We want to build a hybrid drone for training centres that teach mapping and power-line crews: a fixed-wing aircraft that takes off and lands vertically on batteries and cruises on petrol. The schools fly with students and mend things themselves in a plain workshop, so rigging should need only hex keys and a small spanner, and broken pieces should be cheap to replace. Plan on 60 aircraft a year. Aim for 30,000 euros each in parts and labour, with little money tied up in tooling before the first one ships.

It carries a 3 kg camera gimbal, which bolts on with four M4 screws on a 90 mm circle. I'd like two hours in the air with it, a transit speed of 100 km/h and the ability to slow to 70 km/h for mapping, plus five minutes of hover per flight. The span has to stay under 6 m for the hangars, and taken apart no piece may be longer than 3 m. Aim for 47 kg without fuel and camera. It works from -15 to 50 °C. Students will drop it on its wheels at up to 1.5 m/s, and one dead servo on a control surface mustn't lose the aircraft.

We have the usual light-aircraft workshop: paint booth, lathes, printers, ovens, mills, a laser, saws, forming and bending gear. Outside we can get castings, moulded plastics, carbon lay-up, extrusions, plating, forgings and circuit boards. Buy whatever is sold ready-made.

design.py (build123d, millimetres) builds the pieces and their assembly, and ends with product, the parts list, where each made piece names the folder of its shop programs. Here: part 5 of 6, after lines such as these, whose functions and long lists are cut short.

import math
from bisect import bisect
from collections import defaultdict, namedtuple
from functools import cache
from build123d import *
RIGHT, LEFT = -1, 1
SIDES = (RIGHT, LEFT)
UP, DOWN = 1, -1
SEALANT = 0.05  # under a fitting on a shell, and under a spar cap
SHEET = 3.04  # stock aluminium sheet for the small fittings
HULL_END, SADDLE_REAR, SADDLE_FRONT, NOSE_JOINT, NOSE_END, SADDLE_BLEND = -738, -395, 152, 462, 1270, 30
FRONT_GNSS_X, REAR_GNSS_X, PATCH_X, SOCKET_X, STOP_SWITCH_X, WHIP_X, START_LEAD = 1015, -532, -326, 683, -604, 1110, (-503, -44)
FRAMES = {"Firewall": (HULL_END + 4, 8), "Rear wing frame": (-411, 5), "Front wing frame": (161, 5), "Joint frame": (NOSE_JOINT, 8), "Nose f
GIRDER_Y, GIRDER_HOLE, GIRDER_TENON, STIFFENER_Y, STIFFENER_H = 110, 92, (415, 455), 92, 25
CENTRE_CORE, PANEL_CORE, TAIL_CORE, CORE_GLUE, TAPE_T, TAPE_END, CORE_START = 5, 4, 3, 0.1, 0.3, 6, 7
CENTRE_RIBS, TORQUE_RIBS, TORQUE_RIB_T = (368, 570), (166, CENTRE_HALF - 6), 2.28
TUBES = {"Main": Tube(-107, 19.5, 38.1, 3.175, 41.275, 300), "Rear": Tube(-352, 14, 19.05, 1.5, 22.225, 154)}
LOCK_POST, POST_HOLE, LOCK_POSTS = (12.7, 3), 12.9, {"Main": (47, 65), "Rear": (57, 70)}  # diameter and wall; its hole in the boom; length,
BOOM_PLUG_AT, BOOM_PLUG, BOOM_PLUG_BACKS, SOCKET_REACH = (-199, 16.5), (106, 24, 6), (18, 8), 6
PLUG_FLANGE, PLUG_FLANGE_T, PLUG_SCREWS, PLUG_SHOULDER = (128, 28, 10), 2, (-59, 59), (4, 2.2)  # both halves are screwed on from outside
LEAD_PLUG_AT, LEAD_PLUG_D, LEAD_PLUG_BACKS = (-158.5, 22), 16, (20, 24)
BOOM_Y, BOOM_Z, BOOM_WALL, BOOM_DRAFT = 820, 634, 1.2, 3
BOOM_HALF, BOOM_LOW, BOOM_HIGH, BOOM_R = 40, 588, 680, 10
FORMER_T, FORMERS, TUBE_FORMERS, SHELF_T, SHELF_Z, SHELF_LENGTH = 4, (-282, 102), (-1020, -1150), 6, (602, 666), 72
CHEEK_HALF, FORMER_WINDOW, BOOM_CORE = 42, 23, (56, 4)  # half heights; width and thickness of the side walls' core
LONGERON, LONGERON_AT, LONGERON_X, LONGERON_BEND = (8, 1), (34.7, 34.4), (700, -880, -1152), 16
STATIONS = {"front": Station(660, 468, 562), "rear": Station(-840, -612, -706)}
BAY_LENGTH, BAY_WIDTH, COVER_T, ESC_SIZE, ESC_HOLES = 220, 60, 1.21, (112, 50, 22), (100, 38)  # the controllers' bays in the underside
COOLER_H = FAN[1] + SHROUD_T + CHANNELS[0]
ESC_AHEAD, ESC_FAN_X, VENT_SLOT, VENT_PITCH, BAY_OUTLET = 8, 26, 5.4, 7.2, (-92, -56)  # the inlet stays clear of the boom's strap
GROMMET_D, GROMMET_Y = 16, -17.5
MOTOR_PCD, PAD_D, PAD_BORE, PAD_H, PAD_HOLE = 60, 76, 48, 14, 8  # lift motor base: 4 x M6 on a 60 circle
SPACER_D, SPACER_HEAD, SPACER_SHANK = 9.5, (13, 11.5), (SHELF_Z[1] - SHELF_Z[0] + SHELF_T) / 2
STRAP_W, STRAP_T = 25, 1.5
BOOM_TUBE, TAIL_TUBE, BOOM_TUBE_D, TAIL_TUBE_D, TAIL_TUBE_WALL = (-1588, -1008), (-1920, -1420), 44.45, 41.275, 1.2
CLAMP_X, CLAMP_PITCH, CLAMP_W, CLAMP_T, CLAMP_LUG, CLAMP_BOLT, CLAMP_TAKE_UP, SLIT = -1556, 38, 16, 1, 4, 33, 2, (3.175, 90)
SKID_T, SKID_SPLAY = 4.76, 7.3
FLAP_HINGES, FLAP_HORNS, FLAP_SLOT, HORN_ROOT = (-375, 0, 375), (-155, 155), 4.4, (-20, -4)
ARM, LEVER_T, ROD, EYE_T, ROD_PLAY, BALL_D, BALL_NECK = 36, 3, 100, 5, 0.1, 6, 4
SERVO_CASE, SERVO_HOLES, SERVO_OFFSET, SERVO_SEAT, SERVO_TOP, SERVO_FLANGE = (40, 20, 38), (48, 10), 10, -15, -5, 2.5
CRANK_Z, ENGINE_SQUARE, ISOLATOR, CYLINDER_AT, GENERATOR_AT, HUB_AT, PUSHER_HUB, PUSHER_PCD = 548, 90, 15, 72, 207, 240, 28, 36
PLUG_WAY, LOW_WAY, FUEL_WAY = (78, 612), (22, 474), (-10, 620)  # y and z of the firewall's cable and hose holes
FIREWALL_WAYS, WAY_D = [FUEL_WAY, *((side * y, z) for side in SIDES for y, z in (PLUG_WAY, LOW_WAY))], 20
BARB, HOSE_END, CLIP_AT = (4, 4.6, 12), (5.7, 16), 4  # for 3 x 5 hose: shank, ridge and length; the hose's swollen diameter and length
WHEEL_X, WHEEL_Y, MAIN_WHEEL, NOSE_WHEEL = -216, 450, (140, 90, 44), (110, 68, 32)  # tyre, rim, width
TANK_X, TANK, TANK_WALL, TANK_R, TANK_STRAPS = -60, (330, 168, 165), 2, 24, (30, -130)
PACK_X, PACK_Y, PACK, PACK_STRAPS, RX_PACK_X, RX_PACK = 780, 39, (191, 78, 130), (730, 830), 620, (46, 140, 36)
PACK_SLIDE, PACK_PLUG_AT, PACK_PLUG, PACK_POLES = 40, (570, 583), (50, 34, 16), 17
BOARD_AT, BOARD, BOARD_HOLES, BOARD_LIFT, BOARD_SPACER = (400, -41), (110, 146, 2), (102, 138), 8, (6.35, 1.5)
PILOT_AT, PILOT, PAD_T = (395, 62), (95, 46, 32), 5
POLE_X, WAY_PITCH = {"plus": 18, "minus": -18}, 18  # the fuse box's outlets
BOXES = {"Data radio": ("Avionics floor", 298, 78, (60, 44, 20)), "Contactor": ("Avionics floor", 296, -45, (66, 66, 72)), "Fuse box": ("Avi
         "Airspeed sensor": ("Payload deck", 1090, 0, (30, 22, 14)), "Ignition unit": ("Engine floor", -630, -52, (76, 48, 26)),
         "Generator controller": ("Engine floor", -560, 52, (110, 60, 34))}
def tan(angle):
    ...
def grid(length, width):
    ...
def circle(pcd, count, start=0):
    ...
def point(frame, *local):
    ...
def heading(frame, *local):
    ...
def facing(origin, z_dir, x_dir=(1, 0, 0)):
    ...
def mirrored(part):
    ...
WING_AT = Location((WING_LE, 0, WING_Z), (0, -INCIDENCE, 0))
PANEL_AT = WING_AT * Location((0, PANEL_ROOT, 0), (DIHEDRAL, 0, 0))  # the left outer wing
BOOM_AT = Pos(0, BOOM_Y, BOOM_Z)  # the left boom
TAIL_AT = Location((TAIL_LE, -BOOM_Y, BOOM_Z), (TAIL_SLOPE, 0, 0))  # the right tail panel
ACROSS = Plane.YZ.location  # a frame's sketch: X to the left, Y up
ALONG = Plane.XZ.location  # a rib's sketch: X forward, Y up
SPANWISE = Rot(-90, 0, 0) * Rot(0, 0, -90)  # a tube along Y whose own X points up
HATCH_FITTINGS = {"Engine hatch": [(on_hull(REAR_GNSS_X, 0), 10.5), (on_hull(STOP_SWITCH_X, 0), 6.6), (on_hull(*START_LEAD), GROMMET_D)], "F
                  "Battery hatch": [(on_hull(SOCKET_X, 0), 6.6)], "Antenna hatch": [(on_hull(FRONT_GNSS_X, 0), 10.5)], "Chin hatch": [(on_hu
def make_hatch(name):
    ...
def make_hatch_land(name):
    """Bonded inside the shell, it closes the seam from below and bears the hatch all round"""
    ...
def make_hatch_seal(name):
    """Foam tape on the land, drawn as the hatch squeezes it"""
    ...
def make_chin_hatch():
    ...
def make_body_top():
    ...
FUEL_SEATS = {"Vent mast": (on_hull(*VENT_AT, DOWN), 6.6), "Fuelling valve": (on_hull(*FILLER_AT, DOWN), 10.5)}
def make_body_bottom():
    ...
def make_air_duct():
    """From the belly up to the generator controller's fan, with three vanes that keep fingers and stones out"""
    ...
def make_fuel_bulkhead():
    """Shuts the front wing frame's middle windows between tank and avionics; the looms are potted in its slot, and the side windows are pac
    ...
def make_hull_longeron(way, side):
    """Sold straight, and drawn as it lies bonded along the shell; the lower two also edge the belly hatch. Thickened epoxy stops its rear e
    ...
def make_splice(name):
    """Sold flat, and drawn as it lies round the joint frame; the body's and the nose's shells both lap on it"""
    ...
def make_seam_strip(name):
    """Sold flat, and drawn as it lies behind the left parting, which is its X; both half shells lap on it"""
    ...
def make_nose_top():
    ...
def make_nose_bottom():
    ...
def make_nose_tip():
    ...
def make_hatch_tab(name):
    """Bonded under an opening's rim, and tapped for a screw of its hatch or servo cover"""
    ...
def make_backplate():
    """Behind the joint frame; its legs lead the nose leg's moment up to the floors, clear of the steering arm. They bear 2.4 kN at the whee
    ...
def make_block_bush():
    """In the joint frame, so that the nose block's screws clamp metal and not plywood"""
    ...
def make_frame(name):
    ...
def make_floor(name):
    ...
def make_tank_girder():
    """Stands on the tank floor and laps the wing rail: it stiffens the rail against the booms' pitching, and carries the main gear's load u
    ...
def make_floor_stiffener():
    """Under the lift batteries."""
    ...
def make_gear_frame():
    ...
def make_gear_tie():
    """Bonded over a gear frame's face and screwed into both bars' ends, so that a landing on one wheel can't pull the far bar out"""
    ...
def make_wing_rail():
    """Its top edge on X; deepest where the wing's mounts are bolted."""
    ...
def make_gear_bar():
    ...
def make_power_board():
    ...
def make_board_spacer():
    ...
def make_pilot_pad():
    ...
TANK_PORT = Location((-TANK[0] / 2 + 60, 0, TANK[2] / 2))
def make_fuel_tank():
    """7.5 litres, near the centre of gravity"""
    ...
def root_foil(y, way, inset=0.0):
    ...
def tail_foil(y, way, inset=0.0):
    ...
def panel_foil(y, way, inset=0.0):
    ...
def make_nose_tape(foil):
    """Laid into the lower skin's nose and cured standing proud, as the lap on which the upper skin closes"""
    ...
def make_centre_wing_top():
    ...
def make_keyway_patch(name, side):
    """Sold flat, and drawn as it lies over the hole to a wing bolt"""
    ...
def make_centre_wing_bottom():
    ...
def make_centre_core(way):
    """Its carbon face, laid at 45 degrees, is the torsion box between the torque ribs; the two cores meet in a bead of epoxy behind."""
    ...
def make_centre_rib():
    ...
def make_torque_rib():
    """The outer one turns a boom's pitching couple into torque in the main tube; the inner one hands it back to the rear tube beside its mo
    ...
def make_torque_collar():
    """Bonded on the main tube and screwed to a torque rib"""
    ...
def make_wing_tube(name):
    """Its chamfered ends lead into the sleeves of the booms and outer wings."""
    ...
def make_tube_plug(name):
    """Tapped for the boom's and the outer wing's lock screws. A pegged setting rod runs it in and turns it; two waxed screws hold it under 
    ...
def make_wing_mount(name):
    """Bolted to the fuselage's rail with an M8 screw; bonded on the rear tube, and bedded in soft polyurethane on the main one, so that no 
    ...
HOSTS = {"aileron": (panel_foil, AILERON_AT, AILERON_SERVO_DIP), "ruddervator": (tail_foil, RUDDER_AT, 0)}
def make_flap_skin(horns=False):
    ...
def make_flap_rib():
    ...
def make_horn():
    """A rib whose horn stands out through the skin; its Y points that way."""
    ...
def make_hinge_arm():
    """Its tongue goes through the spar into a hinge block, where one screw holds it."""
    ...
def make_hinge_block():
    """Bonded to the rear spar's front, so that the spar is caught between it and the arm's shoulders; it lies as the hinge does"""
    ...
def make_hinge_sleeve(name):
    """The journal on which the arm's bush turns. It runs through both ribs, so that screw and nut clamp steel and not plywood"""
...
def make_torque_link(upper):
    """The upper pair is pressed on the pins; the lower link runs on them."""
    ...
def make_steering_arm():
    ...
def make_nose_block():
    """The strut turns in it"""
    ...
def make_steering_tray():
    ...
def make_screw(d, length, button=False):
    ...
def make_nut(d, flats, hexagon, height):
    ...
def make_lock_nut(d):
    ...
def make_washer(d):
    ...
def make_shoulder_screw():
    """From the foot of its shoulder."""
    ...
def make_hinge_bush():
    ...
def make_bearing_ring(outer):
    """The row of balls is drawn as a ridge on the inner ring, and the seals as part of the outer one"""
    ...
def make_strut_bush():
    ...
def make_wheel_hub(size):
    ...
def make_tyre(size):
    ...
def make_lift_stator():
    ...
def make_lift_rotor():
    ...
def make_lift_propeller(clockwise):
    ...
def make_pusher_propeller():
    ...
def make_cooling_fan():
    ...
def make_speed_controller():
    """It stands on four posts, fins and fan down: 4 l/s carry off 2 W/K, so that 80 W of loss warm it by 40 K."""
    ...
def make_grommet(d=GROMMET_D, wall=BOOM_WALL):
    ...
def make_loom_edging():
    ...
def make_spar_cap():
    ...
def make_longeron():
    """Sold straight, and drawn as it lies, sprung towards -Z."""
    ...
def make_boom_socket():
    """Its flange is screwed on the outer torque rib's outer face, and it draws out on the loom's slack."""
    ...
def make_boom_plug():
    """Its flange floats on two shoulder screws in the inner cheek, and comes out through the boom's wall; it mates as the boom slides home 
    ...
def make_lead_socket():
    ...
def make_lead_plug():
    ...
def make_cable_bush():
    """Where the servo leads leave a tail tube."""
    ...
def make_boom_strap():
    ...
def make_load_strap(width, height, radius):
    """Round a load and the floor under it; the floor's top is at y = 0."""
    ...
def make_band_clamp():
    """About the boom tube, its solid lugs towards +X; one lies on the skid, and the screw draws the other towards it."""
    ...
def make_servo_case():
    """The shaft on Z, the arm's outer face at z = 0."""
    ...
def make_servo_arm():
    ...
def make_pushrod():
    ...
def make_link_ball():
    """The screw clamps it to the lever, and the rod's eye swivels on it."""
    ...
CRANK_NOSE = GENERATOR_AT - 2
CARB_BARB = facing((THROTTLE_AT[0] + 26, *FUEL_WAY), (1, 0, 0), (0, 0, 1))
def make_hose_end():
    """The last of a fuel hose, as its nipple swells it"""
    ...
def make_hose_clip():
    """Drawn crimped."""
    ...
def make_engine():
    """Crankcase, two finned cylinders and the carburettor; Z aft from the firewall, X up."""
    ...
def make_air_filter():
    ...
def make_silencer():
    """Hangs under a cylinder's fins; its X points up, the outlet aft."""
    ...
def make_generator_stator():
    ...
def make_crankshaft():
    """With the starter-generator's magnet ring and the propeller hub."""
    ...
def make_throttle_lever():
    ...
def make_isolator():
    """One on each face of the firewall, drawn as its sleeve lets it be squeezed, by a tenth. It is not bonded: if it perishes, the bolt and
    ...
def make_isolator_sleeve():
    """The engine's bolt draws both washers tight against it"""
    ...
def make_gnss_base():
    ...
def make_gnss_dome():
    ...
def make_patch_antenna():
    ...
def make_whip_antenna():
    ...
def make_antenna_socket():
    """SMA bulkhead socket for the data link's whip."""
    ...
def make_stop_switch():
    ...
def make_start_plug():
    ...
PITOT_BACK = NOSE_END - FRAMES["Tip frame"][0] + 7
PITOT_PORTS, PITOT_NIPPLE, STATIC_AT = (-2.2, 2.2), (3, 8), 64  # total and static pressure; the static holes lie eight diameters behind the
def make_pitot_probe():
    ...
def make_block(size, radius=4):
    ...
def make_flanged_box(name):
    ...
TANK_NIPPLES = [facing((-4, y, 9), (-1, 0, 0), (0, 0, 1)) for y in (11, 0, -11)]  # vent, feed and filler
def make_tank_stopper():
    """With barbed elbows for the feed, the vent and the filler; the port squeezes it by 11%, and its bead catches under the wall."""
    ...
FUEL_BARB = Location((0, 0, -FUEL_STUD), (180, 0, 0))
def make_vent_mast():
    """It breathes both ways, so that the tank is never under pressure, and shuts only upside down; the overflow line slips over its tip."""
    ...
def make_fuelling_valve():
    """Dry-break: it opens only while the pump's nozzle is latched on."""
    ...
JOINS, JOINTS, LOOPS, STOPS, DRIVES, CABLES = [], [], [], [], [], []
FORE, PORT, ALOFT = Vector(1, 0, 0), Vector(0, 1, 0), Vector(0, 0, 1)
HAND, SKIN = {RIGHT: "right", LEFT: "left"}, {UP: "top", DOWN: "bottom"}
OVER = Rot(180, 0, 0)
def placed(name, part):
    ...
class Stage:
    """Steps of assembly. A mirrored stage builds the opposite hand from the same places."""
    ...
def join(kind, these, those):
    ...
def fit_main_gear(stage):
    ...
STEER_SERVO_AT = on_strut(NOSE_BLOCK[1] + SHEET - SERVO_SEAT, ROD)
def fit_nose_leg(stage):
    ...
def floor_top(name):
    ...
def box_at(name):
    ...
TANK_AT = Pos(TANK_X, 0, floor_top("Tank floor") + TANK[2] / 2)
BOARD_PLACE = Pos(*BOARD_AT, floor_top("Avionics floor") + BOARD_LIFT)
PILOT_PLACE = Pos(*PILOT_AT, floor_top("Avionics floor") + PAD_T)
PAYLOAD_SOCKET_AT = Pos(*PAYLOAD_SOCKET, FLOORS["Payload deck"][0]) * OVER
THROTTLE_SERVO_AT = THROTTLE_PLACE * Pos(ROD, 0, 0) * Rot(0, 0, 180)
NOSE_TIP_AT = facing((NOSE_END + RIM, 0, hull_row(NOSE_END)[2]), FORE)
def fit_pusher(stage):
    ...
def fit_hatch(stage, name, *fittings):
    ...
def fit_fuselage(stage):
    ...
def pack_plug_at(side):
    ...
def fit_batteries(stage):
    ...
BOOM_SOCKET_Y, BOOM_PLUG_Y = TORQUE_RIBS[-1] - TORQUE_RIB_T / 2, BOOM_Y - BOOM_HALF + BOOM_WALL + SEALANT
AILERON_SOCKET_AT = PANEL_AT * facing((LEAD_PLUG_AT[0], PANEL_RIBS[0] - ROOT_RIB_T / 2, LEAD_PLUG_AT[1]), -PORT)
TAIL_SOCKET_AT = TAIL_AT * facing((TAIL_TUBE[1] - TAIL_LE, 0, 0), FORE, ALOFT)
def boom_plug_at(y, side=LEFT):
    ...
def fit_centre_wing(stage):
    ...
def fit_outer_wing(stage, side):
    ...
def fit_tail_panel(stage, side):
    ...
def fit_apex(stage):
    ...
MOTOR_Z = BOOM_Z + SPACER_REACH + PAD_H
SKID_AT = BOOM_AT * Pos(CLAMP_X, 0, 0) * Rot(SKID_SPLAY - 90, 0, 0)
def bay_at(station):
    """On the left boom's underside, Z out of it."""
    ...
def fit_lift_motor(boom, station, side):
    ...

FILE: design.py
def fit_boom(stage, side):
    boom, wall, outer, hand, inward = Stage(side == RIGHT), Stage(side == RIGHT), Stage(side == RIGHT), HAND[side].capitalize(), PORT * -90
    halves = [boom.put(f"{hand} boom outer half", BOOM_AT), wall.put(f"{hand} boom inner half", BOOM_AT)]

    def longerons(face):
        return [boom.put("Longeron", BOOM_AT * Pos(0, face * LONGERON_AT[0], way * LONGERON_AT[1]) * Rot(face * (45 * way - 90), 0, 0), inward) for way in (UP, DOWN)]

    def cores(stage, face, half, *moves):
        for rear, front in BOOM_BAYS:
            stage.plate("Boom core", BOOM_AT * Pos((rear + front) / 2, face * (BOOM_HALF - BOOM_WALL - CORE_GLUE - BOOM_CORE[1] / 2), 0) * ALONG, *moves, glue=[half])

    corners, tabs, shelves, box = longerons(LEFT), [], {}, boom.aside()
    cores(boom, LEFT, halves[0], inward)
    cores(wall, RIGHT, halves[1], -inward)
    for way in (UP, DOWN):
        boom.put(f"Boom {SKIN[way]} strip", BOOM_AT, inward, glue=halves)
    inside = [box.plate("Boom former", BOOM_AT * Pos(FORMERS[0], 0, 0) * ACROSS)]
    cheeks = [box.plate(f"{name} boom cheek", BOOM_AT * Pos(0, face * (CHEEK_FACE - FORMER_T / 2), 0) * ALONG, FORE * 20, glue=inside) for name, face in (("Outer", LEFT), ("Inner", RIGHT))]
    plug_seats = [boom_plug_at(BOOM_Y - CHEEK_FACE) * Pos(x, 0, 0) for x in PLUG_SCREWS]
    for seat in plug_seats:
        box.put("Tee nut M3", seat * Pos(0, 0, FORMER_T), heading(seat, 0, 0, 10), press=cheeks[1:])
    inside.append(box.plate("Boom former", BOOM_AT * Pos(FORMERS[1], 0, 0) * ACROSS, FORE * 20, glue=cheeks))
    boom.fit(f"{HAND[side]} wing box", box, inward)
    for station, s in STATIONS.items():
        box, reach = boom.aside(), (SHELF_LENGTH + FORMER_T) / 2
        formers = [box.plate("Boom former", BOOM_AT * Pos(s.motor - reach, 0, 0) * ACROSS)]
        shelves[station] = [box.plate("Motor shelf", Pos(s.motor, BOOM_Y, z), FORE * 20, glue=formers) for z in SHELF_Z]
        formers.append(box.plate("Boom former", BOOM_AT * Pos(s.motor + reach, 0, 0) * ACROSS, glue=shelves[station]))
        boom.fit(f"{station} {HAND[side]} motor box", box, inward)
        inside += formers
        tabs += [boom.put("Bay tab", bay_at(station) * Rot(0, 0, turn) * Pos(BAY_HOLES[0] / 2, 0, -COVER_T - SHEET / 2), inward) for turn in (0, 180)]
        wall.put("Grommet", Pos(s.leads, BOOM_Y + GROMMET_Y, BOOM_HIGH + GROMMET_Y * tan(BOOM_DRAFT)) * Rot(BOOM_DRAFT, 0, 0), snap=halves[1:])
    socket = boom.aside()
    boom_tube = socket.put("Boom tube", facing((BOOM_TUBE[0], BOOM_Y, BOOM_Z), FORE, heading(SKID_AT, 0, 1, 0)))
    inside += [socket.plate(f"Tube former {k + 1}", BOOM_AT * Pos(x, 0, 0) * ACROSS, FORE * 160, glue=[boom_tube]) for k, x in reversed(list(enumerate(TUBE_FORMERS)))]
    boom.fit(f"{HAND[side]} boom tube", socket, inward)
    corners += longerons(RIGHT)
    boom.fit(f"{HAND[side]} boom wall", wall, inward)
    boom.put("Boom plug", boom_plug_at(BOOM_PLUG_Y), inward, even="x")
    for seat in plug_seats:
        boom.put("Shoulder screw", seat * OVER)
    join("glue", cheeks[:1], corners[:2])
    join("glue", cheeks[1:], corners[2:])
    join("glue", corners, inside)
    join("glue", halves, inside + tabs)
    join("glue", halves[:1], [*halves[1:], *corners[:2]])
    join("glue", halves[1:], corners[2:])
    posts = {name: BOOM_AT * on_boom(name) * Pos(0, 0, t.sleeve / 2) for name, t in TUBES.items()}
    for name, place in posts.items():
        sleeve = boom.put(f"{name} boom sleeve", BOOM_AT * on_boom(name, BOOM_Y) * SPANWISE, inward, glue=cheeks + halves)
        boom.put(f"{name} lock post", place, heading(place, 0, 0, 70), glue=[sleeve, halves[1]])
    for station, s in STATIONS.items():
        for u, v in circle(MOTOR_PCD, 4, 45):
            for turn, shelf in zip((OVER, Location()), shelves[station]):
                boom.put("Motor spacer", Pos(s.motor + u, BOOM_Y + v, BOOM_Z) * turn * Pos(0, 0, SPACER_SHANK), heading(turn, 0, 0, 50), glue=[shelf])
        fit_lift_motor(boom, station, side)
        cover, bay = boom.aside(), bay_at(station)
        cover.put("Bay cover", bay * Pos(0, 0, -COVER_T / 2))
        esc = bay * Pos(ESC_AHEAD, 0, -COVER_T) * OVER
        cover.step([cover.copy("Speed controller", esc), cover.copy("Controller fan", esc * Pos(ESC_FAN_X, 0, 0))], ALOFT * 40)
        for u, v in grid(*ESC_HOLES):
            cover.screw("Button screw M3x6", bay * Pos(ESC_AHEAD + u, v))
        boom.fit(f"{station} {HAND[side]} controller", cover, ALOFT * -70)
        for at in grid(*BAY_HOLES):
            boom.screw("Button screw M3x6", bay * Pos(*at))
        if side == RIGHT:
            boom.strap("Boom strap", BOOM_AT * Pos(s.esc, 0, 0) * ACROSS, *halves)
    for way in (1, -1):
        boom.plate("Band clamp", facing(point(SKID_AT, way * CLAMP_PITCH / 2, 0, 0), FORE, heading(SKID_AT, 0, 1, 0)), FORE * -70, clamp=[boom_tube])
    boom.plate("Tail skid", SKID_AT, heading(SKID_AT, 0, 30, 0))
    for way in (-1, 1):
        boom.bolt("Cap screw M4x25", SKID_AT * Pos(way * CLAMP_PITCH / 2, CLAMP_BOLT, SKID_T / 2 + CLAMP_TAKE_UP + CLAMP_LUG), SKID_T + CLAMP_TAKE_UP + 2 * CLAMP_LUG)
    outer.fit(f"{HAND[side]} boom", boom, PORT * 400)
    for name, place in posts.items():
        outer.screw(f"Cap screw M6x{LOCK_POSTS[name][1]}", place * Pos(0, 0, LOCK_POSTS[name][0]))
    stage.steps += outer.steps
    return boom_tube


START_PLUG_AT = facing((-456, START_LEAD[1], 700), (3, 0, 1), PORT)


def assemble():
    line = Stage()
    fit_fuselage(line)
    fit_main_gear(line)
    fit_nose_leg(line)
    fit_pusher(line)
    fit_centre_wing(line)
    for side in SIDES:
        join("clamp", [fit_boom(line, side)], [fit_tail_panel(line, side)])
        fit_outer_wing(line, side)
    fit_apex(line)
    fit_batteries(line)
    fit_hatch(line, "Engine hatch", ("GNSS base", "GNSS dome"), ("Stop switch",), ("Grommet",))
    fit_hatch(line, "Filler lid", ("Patch antenna",))
    fit_hatch(line, "Wing bay lid")
    fit_hatch(line, "Avionics hatch")
    fit_hatch(line, "Belly hatch")
    fit_hatch(line, "Battery hatch", ("Antenna socket",))
    fit_hatch(line, "Antenna hatch", ("GNSS base", "GNSS dome"))
    fit_hatch(line, "Chin hatch", ("Whip antenna",))
    line.put("Start plug", START_PLUG_AT)
    return line.steps


# ================================================================ cables and hoses

RED, BLACK, BLUE, GREY, HOSE = "red rubber", "black rubber", "blue rubber", "dark grey rubber", "yellow rubber"
PACK_D, POWER_D, PHASE_D, FEED_D, LEAD_D, LOOM_D = 9.5, 6.5, 5, 4, 2.5, 5  # 4, 8, 10 and 12 AWG; leads have cores of 0.5 mm2, signal leads of 0.25
# The loom from the avionics bay out to a boom: y and z over the tank, x and z in the centre wing, y in the boom
Lane = namedtuple("Lane", "y z x height boom")
LANES = {"aileron 0": Lane(66, 564, -156, 22, 0), "aileron 1": Lane(62, 564, -161, 22, 0),
         "front signal": Lane(58, 564, -170, 11, -4), "front plus": Lane(51, 584, -180, 12, 6), "front minus": Lane(43, 573, -190, 12, 16),
         "rear plus": Lane(35, 584, -206, 14, 20), "rear minus": Lane(27, 573, -216, 14, 12), "rear signal": Lane(20, 564, -226, 14, 5),
         "ruddervator 0": Lane(15, 564, -236, 20, 9), "ruddervator 1": Lane(11, 564, -242, 20, 4)}
# Plugs on the power board, in its own frame
SERVO_PLUGS = [(-42 + 28 * row, -58 + 13 * k) for row in range(2) for k in range(7)]
BOARD_PLUGS = {"battery": (46, 30), "generator": (34, 60), "standby": (48, 8), "pilot": (-20, 40), "contactor": (6, -67), "ignition": (21, -67), "stop 1": (31.5, -67), "stop 2": (42, -67), "starter": (48, -53)}
PLUG_H = 10
PAST_GIRDER = GIRDER_Y + 9  # the middle of a pair of leads that runs outside a tank girder
LOOM_WAVE = [(0, 190), (-45, 275), (0, CENTRE_RIBS[0]), (-45, 470), (0, CENTRE_RIBS[1]), (-45, 650), (0, 725)]  # 60 mm to spare, so that a boom's socket comes out of the wing
TAIL_LOOP = [(-985, 616), (-985, BOOM_Z), (-815, BOOM_Z), (-815, 652), (-955, 652), (-995, BOOM_Z)]  # 360 mm to spare, so that the plug comes out of the boom tube


def cable(d, finish, *corners, side=LEFT):
    """Straight between its corners, which are rounded."""
    corners = [Vector(c) for c in corners]
    through = [(corners[0], corners[1] - corners[0])]
    for before, here, after in zip(corners, corners[1:], corners[2:]):
        a, b = here - before, after - here
        reach = min(max(3.6 * d * tan(a.get_angle(b) / 2), 2 * d), 0.49 * a.length * (1 + (before is corners[0]) * 0.9), 0.49 * b.length * (1 + (after is corners[-1]) * 0.9))
        through += [(here - a.normalized() * reach, a), (here + b.normalized() * reach, b)]
    through.append((corners[-1], corners[-1] - corners[-2]))
    CABLES.append({"d": d, "finish": finish, "through": [["airframe", *([round(v.X, 2), round(v.Y * side, 2), round(v.Z, 2)] for v in (at, way.normalized()))] for at, way in through]})


def rising(start, z):
    return [start, Vector(start.X, start.Y, z)]


def from_board(plug, z):
    return rising(point(BOARD_PLACE, *plug, BOARD[2] + PLUG_H), z)

def from_box(name, u, v, z):
    return rising(point(box_at(name), u, v, BOXES[name][3][2]), z)


def from_way(pole, k, z):
    return from_box("Fuse box", POLE_X[pole], k * WAY_PITCH, z)


def from_pilot(u, v, z):
    return rising(point(PILOT_PLACE, u, v, PILOT[2]), z)


def from_fitting(hatch, k, depth, reach):
    return [point(HATCH_FITTINGS[hatch][k][0], 0, 0, -z) for z in (depth, depth + reach)]


def from_hose(seat):
    return [point(seat, 0, 0, HOSE_END[1] + z) for z in (0, 40)]


def into_servo(case_at):
    return [point(case_at, -SERVO_OFFSET, 0, SERVO_TOP - SERVO_CASE[2] - z) for z in (16, 0)]


def flipped(points, side):
    return [Vector(p.X, p.Y * side, p.Z) for p in map(Vector, points)]


def out_to_boom(name, d, finish, start, side):
    """Lays a lane as far as the boom's socket, and returns its first two corners behind the plug, as on the left."""
    lane = LANES[name]
    x, _, z = point(WING_AT, lane.x, 0, lane.height)
    cable(d, finish, *flipped(start, side), (140, lane.y, lane.z), (x, lane.y, lane.z), (x, lane.y, z), *((x + u, y, z) for u, y in LOOM_WAVE), (x, BOOM_SOCKET_Y - BOOM_PLUG_BACKS[0], z), side=side)
    return [(x, BOOM_PLUG_Y + BOOM_PLUG_BACKS[1], z), (x, BOOM_Y + lane.boom, z)]


def lay_lift_cables(side, plugs):
    for station, s in STATIONS.items():
        way = 1 if station == "front" else -1
        end, low = s.esc + ESC_AHEAD - way * ESC_SIZE[0] / 2, BOOM_LOW + COOLER_H + 10
        for core, d, finish in (("plus", POWER_D, RED), ("minus", POWER_D, BLACK), ("signal", LEAD_D, GREY)):
            name = f"{station} {core}"
            lane, k = LANES[name], side * (2 + (way > 0))
            start = from_board(next(plugs), lane.z) if core == "signal" else from_way(core, k, lane.z)
            past_sleeve = ((-24, 606), (30, 606), (80, 622)) if way > 0 else ((-215, 641), (-290, 641))
            run = [(x, BOOM_Y + lane.boom, z) for x, z in (*past_sleeve, (end - way * 120, 622), (end - way * 30, low), (end, low))]
            cable(d, finish, *out_to_boom(name, d, finish, start, side), *run, side=side)
        for (u, v), finish in zip(circle(6.2, 3), (BLACK, BLUE, BLACK)):
            x, y = s.leads + u, BOOM_Y + GROMMET_Y + v
            z = MOTOR_Z + 7 - way * u
            cable(PHASE_D, finish, (end + way * ESC_SIZE[0], y, low + 3 - way * u), (x, y, low + 3 - way * u), (x, y, z), (s.motor - way * math.sqrt(44 ** 2 - (y - BOOM_Y) ** 2), y, z), side=side)


def lay_servo_leads(side, plugs):
    for host in HOSTS:
        for k in range(len(FLAP_HORNS)):
            name = f"{host} {k}"
            lane = LANES[name]
            route = out_to_boom(name, LEAD_D, GREY, from_board(next(plugs), lane.z), side)
            if host == "aileron":
                frame, socket, offset, hand = PANEL_AT, AILERON_SOCKET_AT, lane.x - LEAD_PLUG_AT[0], LEFT
                run = [(lane.x - 4, y, z) for y, z in ((90, lane.height - 2), (600, 13), (735, 12))]
                (x, _, z), turn = route.pop(), 190 - 6 * k
                # A loop of 280 mm, so that the plug comes out of the boom to meet the wing
                route += [(x, BOOM_Y - 17, z), *((u, BOOM_Y + v, 668) for u, v in ((x - 25, -17), (-turn, -17), (-turn, 7), (x - 25, 7))), (x, BOOM_Y + 7, z)]
            else:
                frame, socket, offset, hand = TAIL_AT, TAIL_SOCKET_AT, 3 * k - 1.5, RIGHT
                route += [(x, BOOM_Y + lane.boom, z) for x, z in ((-215, 652), (-700, 652), (-740, 616), *TAIL_LOOP)]
                run = [(110, 0, offset), (0, -4, 10 * offset), (-88, -4, 10 * offset), *((TAIL_TUBE_HOLES[1][0], y, offset) for y in (-4, 260))]
            run += [point(servo_rib_at(host, 0), servo_rib_front(host, 0) - 14, 0, z) for z in (-40, 40)] * k + into_servo(linkage_at(host, k) * Pos(ROD, 0, 0))
            behind, before = flipped([point(socket, offset, 0, z) for z in (-LEAD_PLUG_BACKS[0], LEAD_PLUG_BACKS[1])], hand)
            cable(LEAD_D, GREY, *route, before, side=side)
            cable(LEAD_D, GREY, behind, *flipped([point(frame, *p) for p in run], hand), side=side)


def beside_tank(y, z):
    """Aft through the wing frames' side windows."""
    return [(190, y, z), (-440, y, z)]


def lay_fuselage_cables(plugs):
    for side in SIDES:
        (red, red_in), (black, black_in) = ([point(pack_plug_at(side), end * PACK_PLUG[0] / 2, way * PACK_POLES / 2, PACK_PLUG[2] / 2) for end in (-1, 1)] for way in (-1, 1))
        for finish, end in ((RED, red_in), (BLACK, black_in)):
            cable(PACK_D, finish, (PACK_X - PACK[0] / 2, end.Y, end.Z), end)
        cable(PACK_D, RED, red, (440, red.Y, red.Z), *from_box("Contactor", 18, 12 * side, red.Z)[::-1])
        cable(PACK_D, BLACK, black, black - FORE * 36, (420, black.Y, 618), *from_way("minus", side, 618)[::-1])
        cable(PACK_D, RED, *from_box("Contactor", -10, 12 * side, 604), *from_way("plus", side, 604)[::-1])
    cable(LEAD_D, GREY, *from_board(BOARD_PLUGS["contactor"], 560), *from_box("Contactor", 4, -26, 560)[::-1])
    for v, finish in ((-3.6, RED), (3.6, BLACK)):
        x, y = BOARD_PLUGS["battery"]
        cable(PHASE_D, finish, *rising(Vector(RX_PACK_X, v - STRAP_W, floor_top("Battery floor") + RX_PACK[2]), 535), *from_board((x, y + v), 535)[::-1])
    cable(LOOM_D, GREY, *from_board(BOARD_PLUGS["pilot"], 534), *from_pilot(-5, -14, 534)[::-1])
    cable(LEAD_D, GREY, *from_box("Data radio", 20, -10, 526), *from_pilot(-40, 0, 526)[::-1])
    cable(LEAD_D, GREY, *from_box("Fuse box", 0, 76, 550), *from_pilot(-22, 8, 550)[::-1])
    # Aft to the engine bay
    cable(LEAD_D, GREY, *from_board(next(plugs), 566), (250, -100, 566), *beside_tank(-101, 537), (-600, -40, 640), *into_servo(THROTTLE_SERVO_AT))
    cable(LEAD_D, RED, *from_board(BOARD_PLUGS["ignition"], 528), *beside_tank(-101, 528), *from_box("Ignition unit", 28, -10, 528)[::-1])
    for pole, way in (("stop 1", -1), ("stop 2", 1)):
        y, switch = 3 * way - PAST_GIRDER, [p + FORE * (1.5 * way) for p in from_fitting("Engine hatch", 1, 12, 60)]
        cable(LEAD_D, BLACK, *from_board(BOARD_PLUGS[pole], 552), (300, y, 538), *beside_tank(y, 538), *switch[::-1])
    cable(LEAD_D, BLACK, *from_board(BOARD_PLUGS["starter"], 520), (300, -118, 520), *beside_tank(-118, 520), *from_box("Generator controller", 44, -20, 520)[::-1])
    for pole, z, finish in (("plus", 508, RED), ("minus", 499, BLACK)):
        outlet = point(box_at("Fuse box"), POLE_X[pole] / 2, BOXES["Fuse box"][3][1] / 2, z - floor_top("Avionics floor"))
        cable(FEED_D, finish, outlet, (outlet.X, 101, z), (-440, 101, z), *from_box("Generator controller", 40, 16 + 8 * (pole == "minus"), z + 2)[::-1])
    for u, lane, finish in ((-3.6, PAST_GIRDER - 3, RED), (3.6, PAST_GIRDER + 3, BLACK)):
        x, y = BOARD_PLUGS["generator"]
        start = from_board((x + u, y), 521)
        cable(FEED_D, finish, *start, (start[0].X, lane, 521), *beside_tank(lane, 508), *from_box("Generator controller", 12 + u, 24, 508)[::-1])
    cable(FEED_D, GREY, *from_board(BOARD_PLUGS["standby"], 528), (420, 120, 528), *beside_tank(120, 518), *from_box("Generator controller", -4, 24, 518)[::-1])
    cable(LEAD_D, GREY, *from_pilot(-40, 14, 538), *beside_tank(122, 536), *from_box("Generator controller", 24, 20, 536)[::-1])
    cable(LEAD_D, BLACK, *from_pilot(-30, 18, 544), (300, 116, 540), *beside_tank(116, 539), *from_fitting("Engine hatch", 0, 10, 60)[::-1])
    cable(LEAD_D, BLACK, *from_box("Data radio", -20, 10, 537), (190, 101, 537), (-450, 101, 537), (-450, 30, 632), (-360, 0, 632), *from_fitting("Filler lid", 0, 9, 40)[::-1])
    seat = HATCH_FITTINGS["Engine hatch"][2][0]
    for u, finish in ((-1, RED), (1, BLACK)):
        cable(FEED_D, finish, *from_box("Generator controller", 10 + 4 * u, -20, 560), *(point(seat, 2.2 * u, 0, z) for z in (-50, 15)), *(point(START_PLUG_AT, 5.5 * u, 0, z) for z in (-10, 0)))
    # Through the firewall
    for side in SIDES:
        x, (y, z) = HULL_END - CYLINDER_AT - 8 - side * 6, PLUG_WAY
        cable(LOOM_D, BLACK, *from_box("Ignition unit", -10 - 8 * side, 10, z), (-700, side * y, z), (x, side * y, z), (x, side * 178, z), (x, side * 178, CRANK_Z), (x, side * 150, CRANK_Z))
    y, z = LOW_WAY
    cable(POWER_D, BLACK, point(box_at("Generator controller"), -55, -22, 24), (-660, y, z), (-860, y, z), (-912, y, 520), (HULL_END - CRANK_NOSE, y, 520))
    cable(LEAD_D, GREY, point(box_at("Ignition unit"), -38, 18, 20), (-700, -y, z), (-900, -y, z), (-900, 0, z + 20), (-900, 0, CRANK_Z - 26))
    vent, feed, filler = (from_hose(TANK_AT * TANK_PORT * seat) for seat in TANK_NIPPLES)
    cable(LOOM_D, HOSE, *feed, (-290, 0, 582), (-440, 0, 582), (-640, *FUEL_WAY), *from_hose(CARB_BARB)[::-1])
    for start, (seat, _), lane in zip((vent, filler), FUEL_SEATS.values(), (8, -30)):
        end = from_hose(seat * Pos(0, 0, SEALANT) * FUEL_BARB)
        cable(LOOM_D, HOSE, *start, (-290, lane, 582), (-430, lane, 582), (end[1].X, end[1].Y, 530), *end[::-1])
    # Forward into the nose
    cable(LEAD_D, GREY, *from_board(next(plugs), 516), (498, -10, 516), (498, 0, 452), (640, 20, 430), (650, 0, 370), *into_servo(STEER_SERVO_AT))
    cable(LEAD_D, BLACK, *from_box("Data radio", 0, -14, 636), *from_fitting("Battery hatch", 0, 9, 26)[::-1])
    past_packs = [(440, 96, 545), (820, 96, 545)]
    cable(LEAD_D, BLACK, *from_pilot(30, 14, 545), *past_packs, (852, 90, 610), (866, 40, 610), (900, 34, 608), *from_fitting("Antenna hatch", 0, 10, 18)[::-1])
    cable(LEAD_D, GREY, *from_pilot(38, 4, 553), *((x, y, 553) for x, y, _ in past_packs), (846, 92, 616), (860, 28, 616), (1040, 24, 604), *from_box("Airspeed sensor", -6, 0, 603)[::-1])
    cable(LEAD_D, BLACK, *from_box("Data radio", 0, 14, 530), (440, 104, 530), (900, 92, 530), (1050, 78, 530), *from_fitting("Chin hatch", 0, 9, 50)[::-1])
    socket = [point(PAYLOAD_SOCKET_AT, 0, v, -LEAD_PLUG_BACKS[0]) for v in (-2, 2)]
    for start, end, finish in zip((from_way("plus", -4, 570), from_box("Data radio", 20, 10, 576)), socket, (RED, GREY)):
        z = start[1].Z
        cable(LEAD_D, finish, *start, (440, -96, z), (820, -92, z), (848, -88, 610), (864, end.Y, 610), *rising(end, 610)[::-1])
    for y in PITOT_PORTS:
        cable(FEED_D, "clear", point(box_at("Airspeed sensor"), 15, y, 10), point(NOSE_TIP_AT, y, 0, -PITOT_BACK - PITOT_NIPPLE[1]))


def lay_cables():
    """A lead of several cores (servo, signal, coil, ignition, stop, standby, generator, coax) is drawn as one cable"""
    plugs = iter(SERVO_PLUGS)
    for side in SIDES:
        lay_lift_cables(side, plugs)
        lay_servo_leads(side, plugs)
    lay_fuselage_cables(plugs)
    return CABLES


WHITE, AL_6061, AL_7075, AL_5052 = "white paint", "aluminium 6061-T6", "aluminium 7075-T6", "aluminium 5052-H32"
LIFT_MOTOR = "brushless outrunner motor 122 mm, 100 rpm/V, 50 V 6 kW"
ENGINE = "petrol motor, two-stroke flat twin 120 cc 8 kW with silencers, carburettor and 500 W starter-generator"
SERVO = "sealed metal-gear servo 7.4 V 3.5 N m with arm"
PUSHROD = "M3 pushrod with two ball links, 100 between centres"
LEAD_PLUG = "sealed six-pole plug and socket 16, keyed, 8 A"
WHEEL_BEARING = "sealed ball bearing 608-2RS, 8 x 22 x 7, greased for life"
GNSS = "GNSS antenna 5 V, M10 stud"
ESC = "brushless speed controller 14S 180 A, with shrouded fins and its own cooling fan"
GENERATOR_CONTROLLER = "starter-generator controller 50 V 500 W, with shrouded fins and its own cooling fan, an enable input, a 2S charger output 8.2 V 20 A and a standby output 8.2 V 5 A"
SHOCK_ABSORBER = "hydraulic damper 16 x 57, stroke 28, 1000 N at 1 m/s, M4 rod"
SQUARE_TUBE, KEYWAY_DISC = "pultruded carbon square tube 8 x 8 x 1, 734 long", "self-adhesive PVC disc 25 x 0.3"
# Laid up, with their resin: 170 g/m2 for the glass face and the bond, 370 for the carbon one
GLASS_CORE, CARBON_CORE = (f"PMI foam core sheet 32 kg/m3 with {cloth}" for cloth in ("80 g/m2 glass cloth", "200 g/m2 biaxial carbon cloth"))
GLASS_TAPE, SEAL_TAPE = "woven glass tape", "self-adhesive closed-cell foam tape 12 x 1"
PITCH = {3: 0.5, 4: 0.7, 5: 0.8, 6: 1, 10: 1.5}


def tapped(d, depth, *seats):
    return [{"male": False, "d": d, "pitch": PITCH[d], "from": list(seat.position), "to": list(point(seat, 0, 0, -depth))} for seat in seats]


def stud(d, length):
    return [{"male": True, "d": d, "pitch": PITCH[d], "from": [0, 0, 0], "to": [0, 0, -length]}]


def moves(rotors, pusher, throttle, aileron=0, right=0, left=0, steering=0, roll=0):
    surfaces = {"right aileron": aileron, "left aileron": -aileron, "right ruddervator": right, "left ruddervator": left}
    return {**{f"{station} {hand} rotor": 360 * rotors for station in STATIONS for hand in HAND.values()}, "pusher": 360 * pusher, "throttle": throttle, "steering": steering, "roll": roll,
            **{f"{surface} {where} servo": angle for surface, angle in surfaces.items() for where in ("inner", "outer")}}


if __name__ == "__main__":
    order = assemble()
    assembly = Compound(children=[
        *placed("Body top", make_body_top()),  # Body top
        *placed("Body bottom", make_body_bottom()),  # Body bottom
        *placed("Nose top", make_nose_top()),  # Nose top
        *placed("Nose bottom", make_nose_bottom()),  # Nose bottom
        *placed("Centre wing top", make_centre_wing_top()),  # Centre wing top
        *placed("Centre wing bottom", make_centre_wing_bottom()),  # Centre wing bottom
        *placed("Chin hatch", make_chin_hatch()),  # Chin hatch
        *placed("Engine hatch", make_hatch("Engine hatch")),  # Engine hatch
        *placed("Filler lid", make_hatch("Filler lid")),  # Filler lid
        *placed("Wing bay lid", make_hatch("Wing bay lid")),  # Wing bay lid
        *placed("Avionics hatch", make_hatch("Avionics hatch")),  # Avionics hatch
        *placed("Battery hatch", make_hatch("Battery hatch")),  # Battery hatch
        *placed("Antenna hatch", make_hatch("Antenna hatch")),  # Antenna hatch
        *placed("Belly hatch", make_hatch("Belly hatch")),  # Belly hatch
        *placed("Engine hatch land", make_hatch_land("Engine hatch")),  # Engine hatch land
        *placed("Filler lid land", make_hatch_land("Filler lid")),  # Filler lid land
        *placed("Wing bay lid land", make_hatch_land("Wing bay lid")),  # Wing bay lid land
        *placed("Avionics hatch land", make_hatch_land("Avionics hatch")),  # Avionics hatch land
        *placed("Battery hatch land", make_hatch_land("Battery hatch")),  # Battery hatch land
        *placed("Antenna hatch land", make_hatch_land("Antenna hatch")),  # Antenna hatch land
        *placed("Belly hatch land", make_hatch_land("Belly hatch")),  # Belly hatch land
        *placed("Air duct", make_air_duct()),  # Air duct
        *placed("Fuel bulkhead", make_fuel_bulkhead()),  # Fuel bulkhead
        *placed("Nose tip", make_nose_tip()),  # Nose tip
        *placed("Hatch tab", make_hatch_tab("Hatch tab")),  # Hatch tab
        *placed("Chin tab", make_hatch_tab("Chin tab")),  # Chin tab
        *placed("Firewall", make_frame("Firewall")),  # Firewall
        *placed("Rear wing frame", make_frame("Rear wing frame")),  # Rear wing frame
        *placed("Front wing frame", make_frame("Front wing frame")),  # Front wing frame
        *placed("Joint frame", make_frame("Joint frame")),  # Joint frame
        *placed("Nose frame", make_frame("Nose frame")),  # Nose frame
        *placed("Tip frame", make_frame("Tip frame")),  # Tip frame
        *placed("Engine floor", make_floor("Engine floor")),  # Engine floor
        *placed("Tank floor", make_floor("Tank floor")),  # Tank floor
        *placed("Avionics floor", make_floor("Avionics floor")),  # Avionics floor
        *placed("Battery floor", make_floor("Battery floor")),  # Battery floor
        *placed("Payload deck", make_floor("Payload deck")),  # Payload deck
        *placed("Gear frame", make_gear_frame()),  # Gear frame
        *placed("Gear bar", make_gear_bar()),  # Gear bar
        *placed("Gear tie", make_gear_tie()),  # Gear tie
        *placed("Wing rail", make_wing_rail()),  # Wing rail
        *placed("Tank girder", make_tank_girder()),  # Tank girder
        *placed("Floor stiffener", make_floor_stiffener()),  # Floor stiffener
        *placed("Backplate", make_backplate()),  # Backplate
        *placed("Block bush", make_block_bush()),  # Block bush
        *placed("Isolator sleeve", make_isolator_sleeve()),  # Isolator sleeve
        *placed("Power board", make_power_board()),  # Power board
        *placed("Board spacer", make_board_spacer()),  # Board spacer
        *placed("Damping pad", make_pilot_pad()),  # Damping pad
        *placed("Fuel tank", make_fuel_tank()),  # Fuel tank
        *placed("Throttle bracket", make_throttle_bracket()),  # Throttle bracket
        *placed("Centre rib", make_centre_rib()),  # Centre rib
        *placed("Torque rib", make_torque_rib()),  # Torque rib
        *placed("Torque collar", make_torque_collar()),  # Torque collar
        *placed("Socket disc", make_socket_disc()),  # Socket disc
        *placed("Main wing tube", make_wing_tube("Main")),  # Main wing tube
        *placed("Main tube plug", make_tube_plug("Main")),  # Main tube plug
        *placed("Main wing mount", make_wing_mount("Main")),  # Main wing mount
        *placed("Main wing sleeve", make_wing_sleeve("Main")),  # Main wing sleeve
        *placed("Main lock cup", make_lock_cup("Main")),  # Main lock cup
        *placed("Main boom sleeve", make_boom_sleeve("Main")),  # Main boom sleeve
        *placed("Main lock post", make_lock_post("Main")),  # Main lock post
        *placed("Rear wing tube", make_wing_tube("Rear")),  # Rear wing tube
        *placed("Rear tube plug", make_tube_plug("Rear")),  # Rear tube plug
        *placed("Rear wing mount", make_wing_mount("Rear")),  # Rear wing mount
        *placed("Rear wing sleeve", make_wing_sleeve("Rear")),  # Rear wing sleeve
        *placed("Rear lock cup", make_lock_cup("Rear")),  # Rear lock cup
        *placed("Rear boom sleeve", make_boom_sleeve("Rear")),  # Rear boom sleeve
        *placed("Rear lock post", make_lock_post("Rear")),  # Rear lock post
        *placed("Right wing top", make_wing_skin(UP, RIGHT)),  # Right wing top
        *placed("Right tail top", make_tail_skin(UP, RIGHT)),  # Right tail top
        *placed("Right wing bottom", make_wing_skin(DOWN, RIGHT)),  # Right wing bottom
        *placed("Right tail bottom", make_tail_skin(DOWN, RIGHT)),  # Right tail bottom
        *placed("Right boom outer half", make_boom_half(False, RIGHT)),  # Right boom outer half
        *placed("Right boom inner half", make_boom_half(True, RIGHT)),  # Right boom inner half
        *placed("Right apex cap", make_apex_cap(RIGHT)),  # Right apex cap
        *placed("Left wing top", make_wing_skin(UP, LEFT)),  # Left wing top
        *placed("Left tail top", make_tail_skin(UP, LEFT)),  # Left tail top
        *placed("Left wing bottom", make_wing_skin(DOWN, LEFT)),  # Left wing bottom
        *placed("Left tail bottom", make_tail_skin(DOWN, LEFT)),  # Left tail bottom
        *placed("Left boom outer half", make_boom_half(False, LEFT)),  # Left boom outer half
        *placed("Left boom inner half", make_boom_half(True, LEFT)),  # Left boom inner half
        *placed("Left apex cap", make_apex_cap(LEFT)),  # Left apex cap
        *placed("Wing spar", make_wing_spar()),  # Wing spar
        *placed("Wing rib 1", make_wing_rib(0)),  # Wing rib 1
        *placed("Wing rib 2", make_wing_rib(1)),  # Wing rib 2
        *placed("Wing rib 3", make_wing_rib(2)),  # Wing rib 3
        *placed("Wing rib 4", make_wing_rib(3)),  # Wing rib 4
        *placed("Wing rib 5", make_wing_rib(4)),  # Wing rib 5
        *placed("Wing rib 6", make_wing_rib(5)),  # Wing rib 6
        *placed("Wing rib 7", make_wing_rib(6)),  # Wing rib 7
        *placed("Wing rib 8", make_wing_rib(7)),  # Wing rib 8
        *placed("Wing rib 9", make_wing_rib(8)),  # Wing rib 9
        *placed("Tip rib", make_tip_rib()),  # Tip rib
        *placed("Aileron spar", make_rear_spar("aileron")),  # Aileron spar
        *placed("Aileron inner servo rib", make_servo_rib("aileron", 0)),  # Aileron inner servo rib
        *placed("Aileron outer servo rib", make_servo_rib("aileron", 1)),  # Aileron outer servo rib
        *placed("Ruddervator spar", make_rear_spar("ruddervator")),  # Ruddervator spar
        *placed("Ruddervator inner servo rib", make_servo_rib("ruddervator", 0)),  # Ruddervator inner servo rib
        *placed("Ruddervator outer servo rib", make_servo_rib("ruddervator", 1)),  # Ruddervator outer servo rib
        *placed("Flap skin", make_flap_skin()),  # Flap skin
        *placed("Flap horn skin", make_flap_skin(horns=True)),  # Flap horn skin
        *placed("Flap rib", make_flap_rib()),  # Flap rib
        *placed("Horn", make_horn()),  # Horn
        *placed("Hinge arm", make_hinge_arm()),  # Hinge arm
        *placed("Hinge block", make_hinge_block()),  # Hinge block
        *placed("Locating sleeve", make_hinge_sleeve("Locating sleeve")),  # Locating sleeve
        *placed("Floating sleeve", make_hinge_sleeve("Floating sleeve")),  # Floating sleeve
        *placed("Servo plate", make_servo_plate()),  # Servo plate
        *placed("Servo cover", make_servo_cover()),  # Servo cover
        *placed("Tail rib", make_tail_rib()),  # Tail rib
        *placed("Tail end rib", make_tail_rib(whole=True)),  # Tail end rib
        *placed("Tail tube", make_tail_tube()),  # Tail tube
        *placed("Spar socket", make_spar_socket()),  # Spar socket
        *placed("Tail plug", make_tail_plug()),  # Tail plug
        *placed("Apex nose", make_apex_nose()),  # Apex nose
        *placed("Apex latch", make_apex_latch()),  # Apex latch
        *placed("Tail skid", make_tail_skid()),  # Tail skid
        *placed("Boom former", make_boom_former()),  # Boom former
        *placed("Inner boom cheek", make_boom_cheek(True)),  # Inner boom cheek
        *placed("Outer boom cheek", make_boom_cheek(False)),  # Outer boom cheek
        *placed("Tube former 1", make_tube_former(0)),  # Tube former 1
        *placed("Tube former 2", make_tube_former(1)),  # Tube former 2
        *placed("Motor shelf", make_motor_shelf()),  # Motor shelf
        *placed("Motor spacer", make_motor_spacer()),  # Motor spacer
        *placed("Motor pad", make_motor_pad()),  # Motor pad
        *placed("Boom tube", make_boom_tube()),  # Boom tube
        *placed("Bay cover", make_bay_cover()),  # Bay cover
        *placed("Bay tab", make_bay_tab()),  # Bay tab
        *placed("Propeller plate", make_prop_plate()),  # Propeller plate
        *placed("Pusher plate", make_pusher_plate()),  # Pusher plate
        *placed("Gear bow", make_gear_bow()),  # Gear bow
        *placed("Bearing spacer", make_axle_spacer("Bearing spacer")),  # Bearing spacer
        *placed("Axle collar", make_axle_spacer("Axle collar")),  # Axle collar
        *placed("Stub axle", make_stub_axle()),  # Stub axle
        *placed("Nose strut", make_nose_strut()),  # Nose strut
        *placed("Nose piston", make_nose_piston()),  # Nose piston
        *placed("Piston liner", make_piston_liner()),  # Piston liner
        *placed("Spring seat", make_spring_seat()),  # Spring seat
        *placed("Nose spring", make_nose_spring()),  # Nose spring
        *placed("Thrust collar", make_thrust_collar()),  # Thrust collar
        *placed("Strut collar", make_strut_collar()),  # Strut collar
        *placed("Fork crown", make_fork_crown()),  # Fork crown
        *placed("Fork plate", make_fork_plate()),  # Fork plate
        *placed("Steering arm", make_steering_arm()),  # Steering arm
        *placed("Nose block", make_nose_block()),  # Nose block
        *placed("Steering tray", make_steering_tray()),  # Steering tray
        *placed("Upper link", make_torque_link(True)),  # Upper link
        *placed("Lower link", make_torque_link(False)),  # Lower link
        *placed("Lift motor stator", make_lift_stator()),  # Lift motor stator
        *placed("Lift motor rotor", make_lift_rotor()),  # Lift motor rotor
        *placed("Lift propeller CW", make_lift_propeller(True)),  # Lift propeller CW
        *placed("Lift propeller CCW", make_lift_propeller(False)),  # Lift propeller CCW
        *placed("Speed controller", make_speed_controller()),  # Speed controller
        *placed("Controller fan", make_cooling_fan()),  # Controller fan
        *placed("Engine", make_engine()),  # Engine
        *placed("Air filter", make_air_filter()),  # Air filter
        *placed("Silencer", make_silencer()),  # Silencer
        *placed("Generator stator", make_generator_stator()),  # Generator stator
        *placed("Crankshaft", make_crankshaft()),  # Crankshaft
        *placed("Throttle lever", make_throttle_lever()),  # Throttle lever
        *placed("Pusher propeller", make_pusher_propeller()),  # Pusher propeller
        *placed("Engine isolator", make_isolator()),  # Engine isolator
        *placed("Servo", make_servo_case()),  # Servo
        *placed("Servo arm", make_servo_arm()),  # Servo arm
        *placed("Pushrod", make_pushrod()),  # Pushrod
        *placed("Link ball", make_link_ball()),  # Link ball
        *placed("Main wheel hub", make_wheel_hub(MAIN_WHEEL)),  # Main wheel hub
        *placed("Main tyre", make_tyre(MAIN_WHEEL)),  # Main tyre
        *placed("Nose wheel hub", make_wheel_hub(NOSE_WHEEL)),  # Nose wheel hub
        *placed("Nose tyre", make_tyre(NOSE_WHEEL)),  # Nose tyre
        *placed("Bearing outer ring", make_bearing_ring(True)),  # Bearing outer ring
        *placed("Bearing inner ring", make_bearing_ring(False)),  # Bearing inner ring
        *placed("Lift battery", make_block(PACK)),  # Lift battery
        *placed("Avionics battery", make_block(RX_PACK)),  # Avionics battery
        *placed("Flight controller", make_block(PILOT)),  # Flight controller
        *placed("Data radio", make_flanged_box("Data radio")),  # Data radio
        *placed("Contactor", make_flanged_box("Contactor")),  # Contactor
        *placed("Fuse box", make_flanged_box("Fuse box")),  # Fuse box
        *placed("Airspeed sensor", make_flanged_box("Airspeed sensor")),  # Airspeed sensor
        *placed("Ignition unit", make_flanged_box("Ignition unit")),  # Ignition unit
        *placed("Generator controller", make_flanged_box("Generator controller")),  # Generator controller
        *placed("Generator fan", make_cooling_fan()),  # Generator fan
        *placed("GNSS base", make_gnss_base()),  # GNSS base
        *placed("GNSS dome", make_gnss_dome()),  # GNSS dome
        *placed("Patch antenna", make_patch_antenna()),  # Patch antenna
        *placed("Whip antenna", make_whip_antenna()),  # Whip antenna
        *placed("Antenna socket", make_antenna_socket()),  # Antenna socket
        *placed("Stop switch", make_stop_switch()),  # Stop switch
        *placed("Start plug", make_start_plug()),  # Start plug

        *placed("Pitot probe", make_pitot_probe()),  # Pitot probe
        *placed("Tank stopper", make_tank_stopper()),  # Tank stopper
        *placed("Vent mast", make_vent_mast()),  # Vent mast
        *placed("Fuelling valve", make_fuelling_valve()),  # Fuelling valve
        *placed("Hose end", make_hose_end()),  # Hose end
        *placed("Hose clip", make_hose_clip()),  # Hose clip
        *placed("Pack plug", make_block(PACK_PLUG)),  # Pack plug
        *placed("Spar cap", make_spar_cap()),  # Spar cap
        *placed("Longeron", make_longeron()),  # Longeron
        *placed("Right upper longeron", make_hull_longeron(UP, RIGHT)),  # Right upper longeron
        *placed("Left upper longeron", make_hull_longeron(UP, LEFT)),  # Left upper longeron
        *placed("Right lower longeron", make_hull_longeron(DOWN, RIGHT)),  # Right lower longeron
        *placed("Left lower longeron", make_hull_longeron(DOWN, LEFT)),  # Left lower longeron
        *placed("Tail spar", make_tail_spar()),  # Tail spar
        *placed("Centre top core", make_centre_core(UP)),  # Centre top core
        *placed("Centre bottom core", make_centre_core(DOWN)),  # Centre bottom core
        *placed("Right wing top core", make_wing_core(UP, RIGHT)),  # Right wing top core
        *placed("Right tail top core", make_tail_core(UP, RIGHT)),  # Right tail top core
        *placed("Right wing bottom core", make_wing_core(DOWN, RIGHT)),  # Right wing bottom core
        *placed("Right tail bottom core", make_tail_core(DOWN, RIGHT)),  # Right tail bottom core
        *placed("Left wing top core", make_wing_core(UP, LEFT)),  # Left wing top core
        *placed("Left tail top core", make_tail_core(UP, LEFT)),  # Left tail top core
        *placed("Left wing bottom core", make_wing_core(DOWN, LEFT)),  # Left wing bottom core
        *placed("Left tail bottom core", make_tail_core(DOWN, LEFT)),  # Left tail bottom core
        *placed("Boom core", make_boom_core()),  # Boom core
        *placed("Centre nose tape", make_nose_tape(root_foil)),  # Centre nose tape
        *placed("Right wing nose tape", mirrored(make_nose_tape(panel_foil))),  # Right wing nose tape
        *placed("Left wing nose tape", make_nose_tape(panel_foil)),  # Left wing nose tape
        *placed("Tail nose tape", make_nose_tape(tail_foil)),  # Tail nose tape
        *placed("Body seam strip", make_seam_strip("Body seam strip")),  # Body seam strip
        *placed("Nose seam strip", make_seam_strip("Nose seam strip")),  # Nose seam strip
        *placed("Crown splice", make_splice("Crown splice")),  # Crown splice
        *placed("Keel splice", make_splice("Keel splice")),  # Keel splice
        *placed("Left splice", make_splice("Left splice")),  # Left splice
        *placed("Right splice", make_splice("Right splice")),  # Right splice
        *placed("Right main keyway patch", make_keyway_patch("Main", RIGHT)),  # Right main keyway patch
        *placed("Left main keyway patch", make_keyway_patch("Main", LEFT)),  # Left main keyway patch
        *placed("Right rear keyway patch", make_keyway_patch("Rear", RIGHT)),  # Right rear keyway patch
        *placed("Left rear keyway patch", make_keyway_patch("Rear", LEFT)),  # Left rear keyway patch
        *placed("Boom top strip", make_boom_strip(UP)),  # Boom top strip
        *placed("Boom bottom strip", make_boom_strip(DOWN)),  # Boom bottom strip
        *placed("Firewall grommet", make_grommet(WAY_D, FRAMES["Firewall"][1])),  # Firewall grommet
        *placed("Loom edging", make_loom_edging()),  # Loom edging
        *placed("Grommet", make_grommet()),  # Grommet
        *placed("Boom socket", make_boom_socket()),  # Boom socket
        *placed("Boom plug", make_boom_plug()),  # Boom plug
        *placed("Lead socket", make_lead_socket()),  # Lead socket
        *placed("Lead plug", make_lead_plug()),  # Lead plug
        *placed("Payload socket", make_lead_socket()),  # Payload socket
        *placed("Strut bush", make_strut_bush()),  # Strut bush
        *placed("Bump ring", make_bump_ring()),  # Bump ring
        *placed("Damper body", make_damper_body()),  # Damper body
        *placed("Damper rod", make_damper_rod()),  # Damper rod
        *placed("Hinge bush", make_hinge_bush()),  # Hinge bush
        *placed("Cable bush", make_cable_bush()),  # Cable bush
        *placed("Boom strap", make_boom_strap()),  # Boom strap
        *placed("Tank strap", make_load_strap(TANK[1], TANK[2], TANK_R)),  # Tank strap
        *placed("Battery strap", make_load_strap(2 * PACK_Y + PACK[1], PACK[2], 4)),  # Battery strap
        *placed("Pack strap", make_load_strap(RX_PACK[0], RX_PACK[2], 4)),  # Pack strap
        *placed("Band clamp", make_band_clamp()),  # Band clamp
        *placed("Engine hatch seal", make_hatch_seal("Engine hatch")),  # Engine hatch seal
        *placed("Avionics hatch seal", make_hatch_seal("Avionics hatch")),  # Avionics hatch seal
        *placed("Battery hatch seal", make_hatch_seal("Battery hatch")),  # Battery hatch seal
        *placed("Antenna hatch seal", make_hatch_seal("Antenna hatch")),  # Antenna hatch seal
        *placed("Button screw M3x6", make_screw(3, 6, button=True)),  # Button screw M3x6
        *placed("Button screw M3x8", make_screw(3, 8, button=True)),  # Button screw M3x8
        *placed("Button screw M3x10", make_screw(3, 10, button=True)),  # Button screw M3x10
        *placed("Button screw M4x6", make_screw(4, 6, button=True)),  # Button screw M4x6
        *placed("Button screw M4x10", make_screw(4, 10, button=True)),  # Button screw M4x10
        *placed("Button screw M5x8", make_screw(5, 8, button=True)),  # Button screw M5x8
        *placed("Button screw M5x10", make_screw(5, 10, button=True)),  # Button screw M5x10
        *placed("Button screw M6x20", make_screw(6, 20, button=True)),  # Button screw M6x20
        *placed("Cap screw M3x14", make_screw(3, 14)),  # Cap screw M3x14
        *placed("Cap screw M3x20", make_screw(3, 20)),  # Cap screw M3x20
        *placed("Cap screw M4x25", make_screw(4, 25)),  # Cap screw M4x25
        *placed("Cap screw M4x30", make_screw(4, 30)),  # Cap screw M4x30
        *placed("Cap screw M4x55", make_screw(4, 55)),  # Cap screw M4x55
        *placed("Cap screw M5x16", make_screw(5, 16)),  # Cap screw M5x16
        *placed("Cap screw M5x25", make_screw(5, 25)),  # Cap screw M5x25
        *placed("Cap screw M5x45", make_screw(5, 45)),  # Cap screw M5x45
        *placed("Cap screw M6x16", make_screw(6, 16)),  # Cap screw M6x16
        *placed("Cap screw M6x25", make_screw(6, 25)),  # Cap screw M6x25
        *placed("Cap screw M6x55", make_screw(6, 55)),  # Cap screw M6x55
        *placed("Cap screw M6x65", make_screw(6, 65)),  # Cap screw M6x65
        *placed("Cap screw M6x70", make_screw(6, 70)),  # Cap screw M6x70
        *placed("Cap screw M6x120", make_screw(6, 120)),  # Cap screw M6x120
        *placed("Cap screw M8x16", make_screw(8, 16)),  # Cap screw M8x16
        *placed("Cap screw M8x30", make_screw(8, 30)),  # Cap screw M8x30
        *placed("Cap screw M8x60", make_screw(8, 60)),  # Cap screw M8x60
        *placed("Shoulder screw", make_shoulder_screw()),  # Shoulder screw
        *placed("Lock nut M3", make_lock_nut(3)),  # Lock nut M3
        *placed("Lock nut M4", make_lock_nut(4)),  # Lock nut M4
        *placed("Lock nut M6", make_lock_nut(6)),  # Lock nut M6
        *placed("Lock nut M8", make_lock_nut(8)),  # Lock nut M8
        *placed("Thin nut M6", make_nut(6, 10, 3, 3)),  # Thin nut M6
        *placed("Thin nut M10", make_nut(10, 16, 5, 5)),  # Thin nut M10
        *placed("Washer M5", make_washer(5)),  # Washer M5
        *placed("Washer M6", make_washer(6)),  # Washer M6
        *placed("Washer M8", make_washer(8)),  # Washer M8
        *placed("Washer M10", make_washer(10)),  # Washer M10
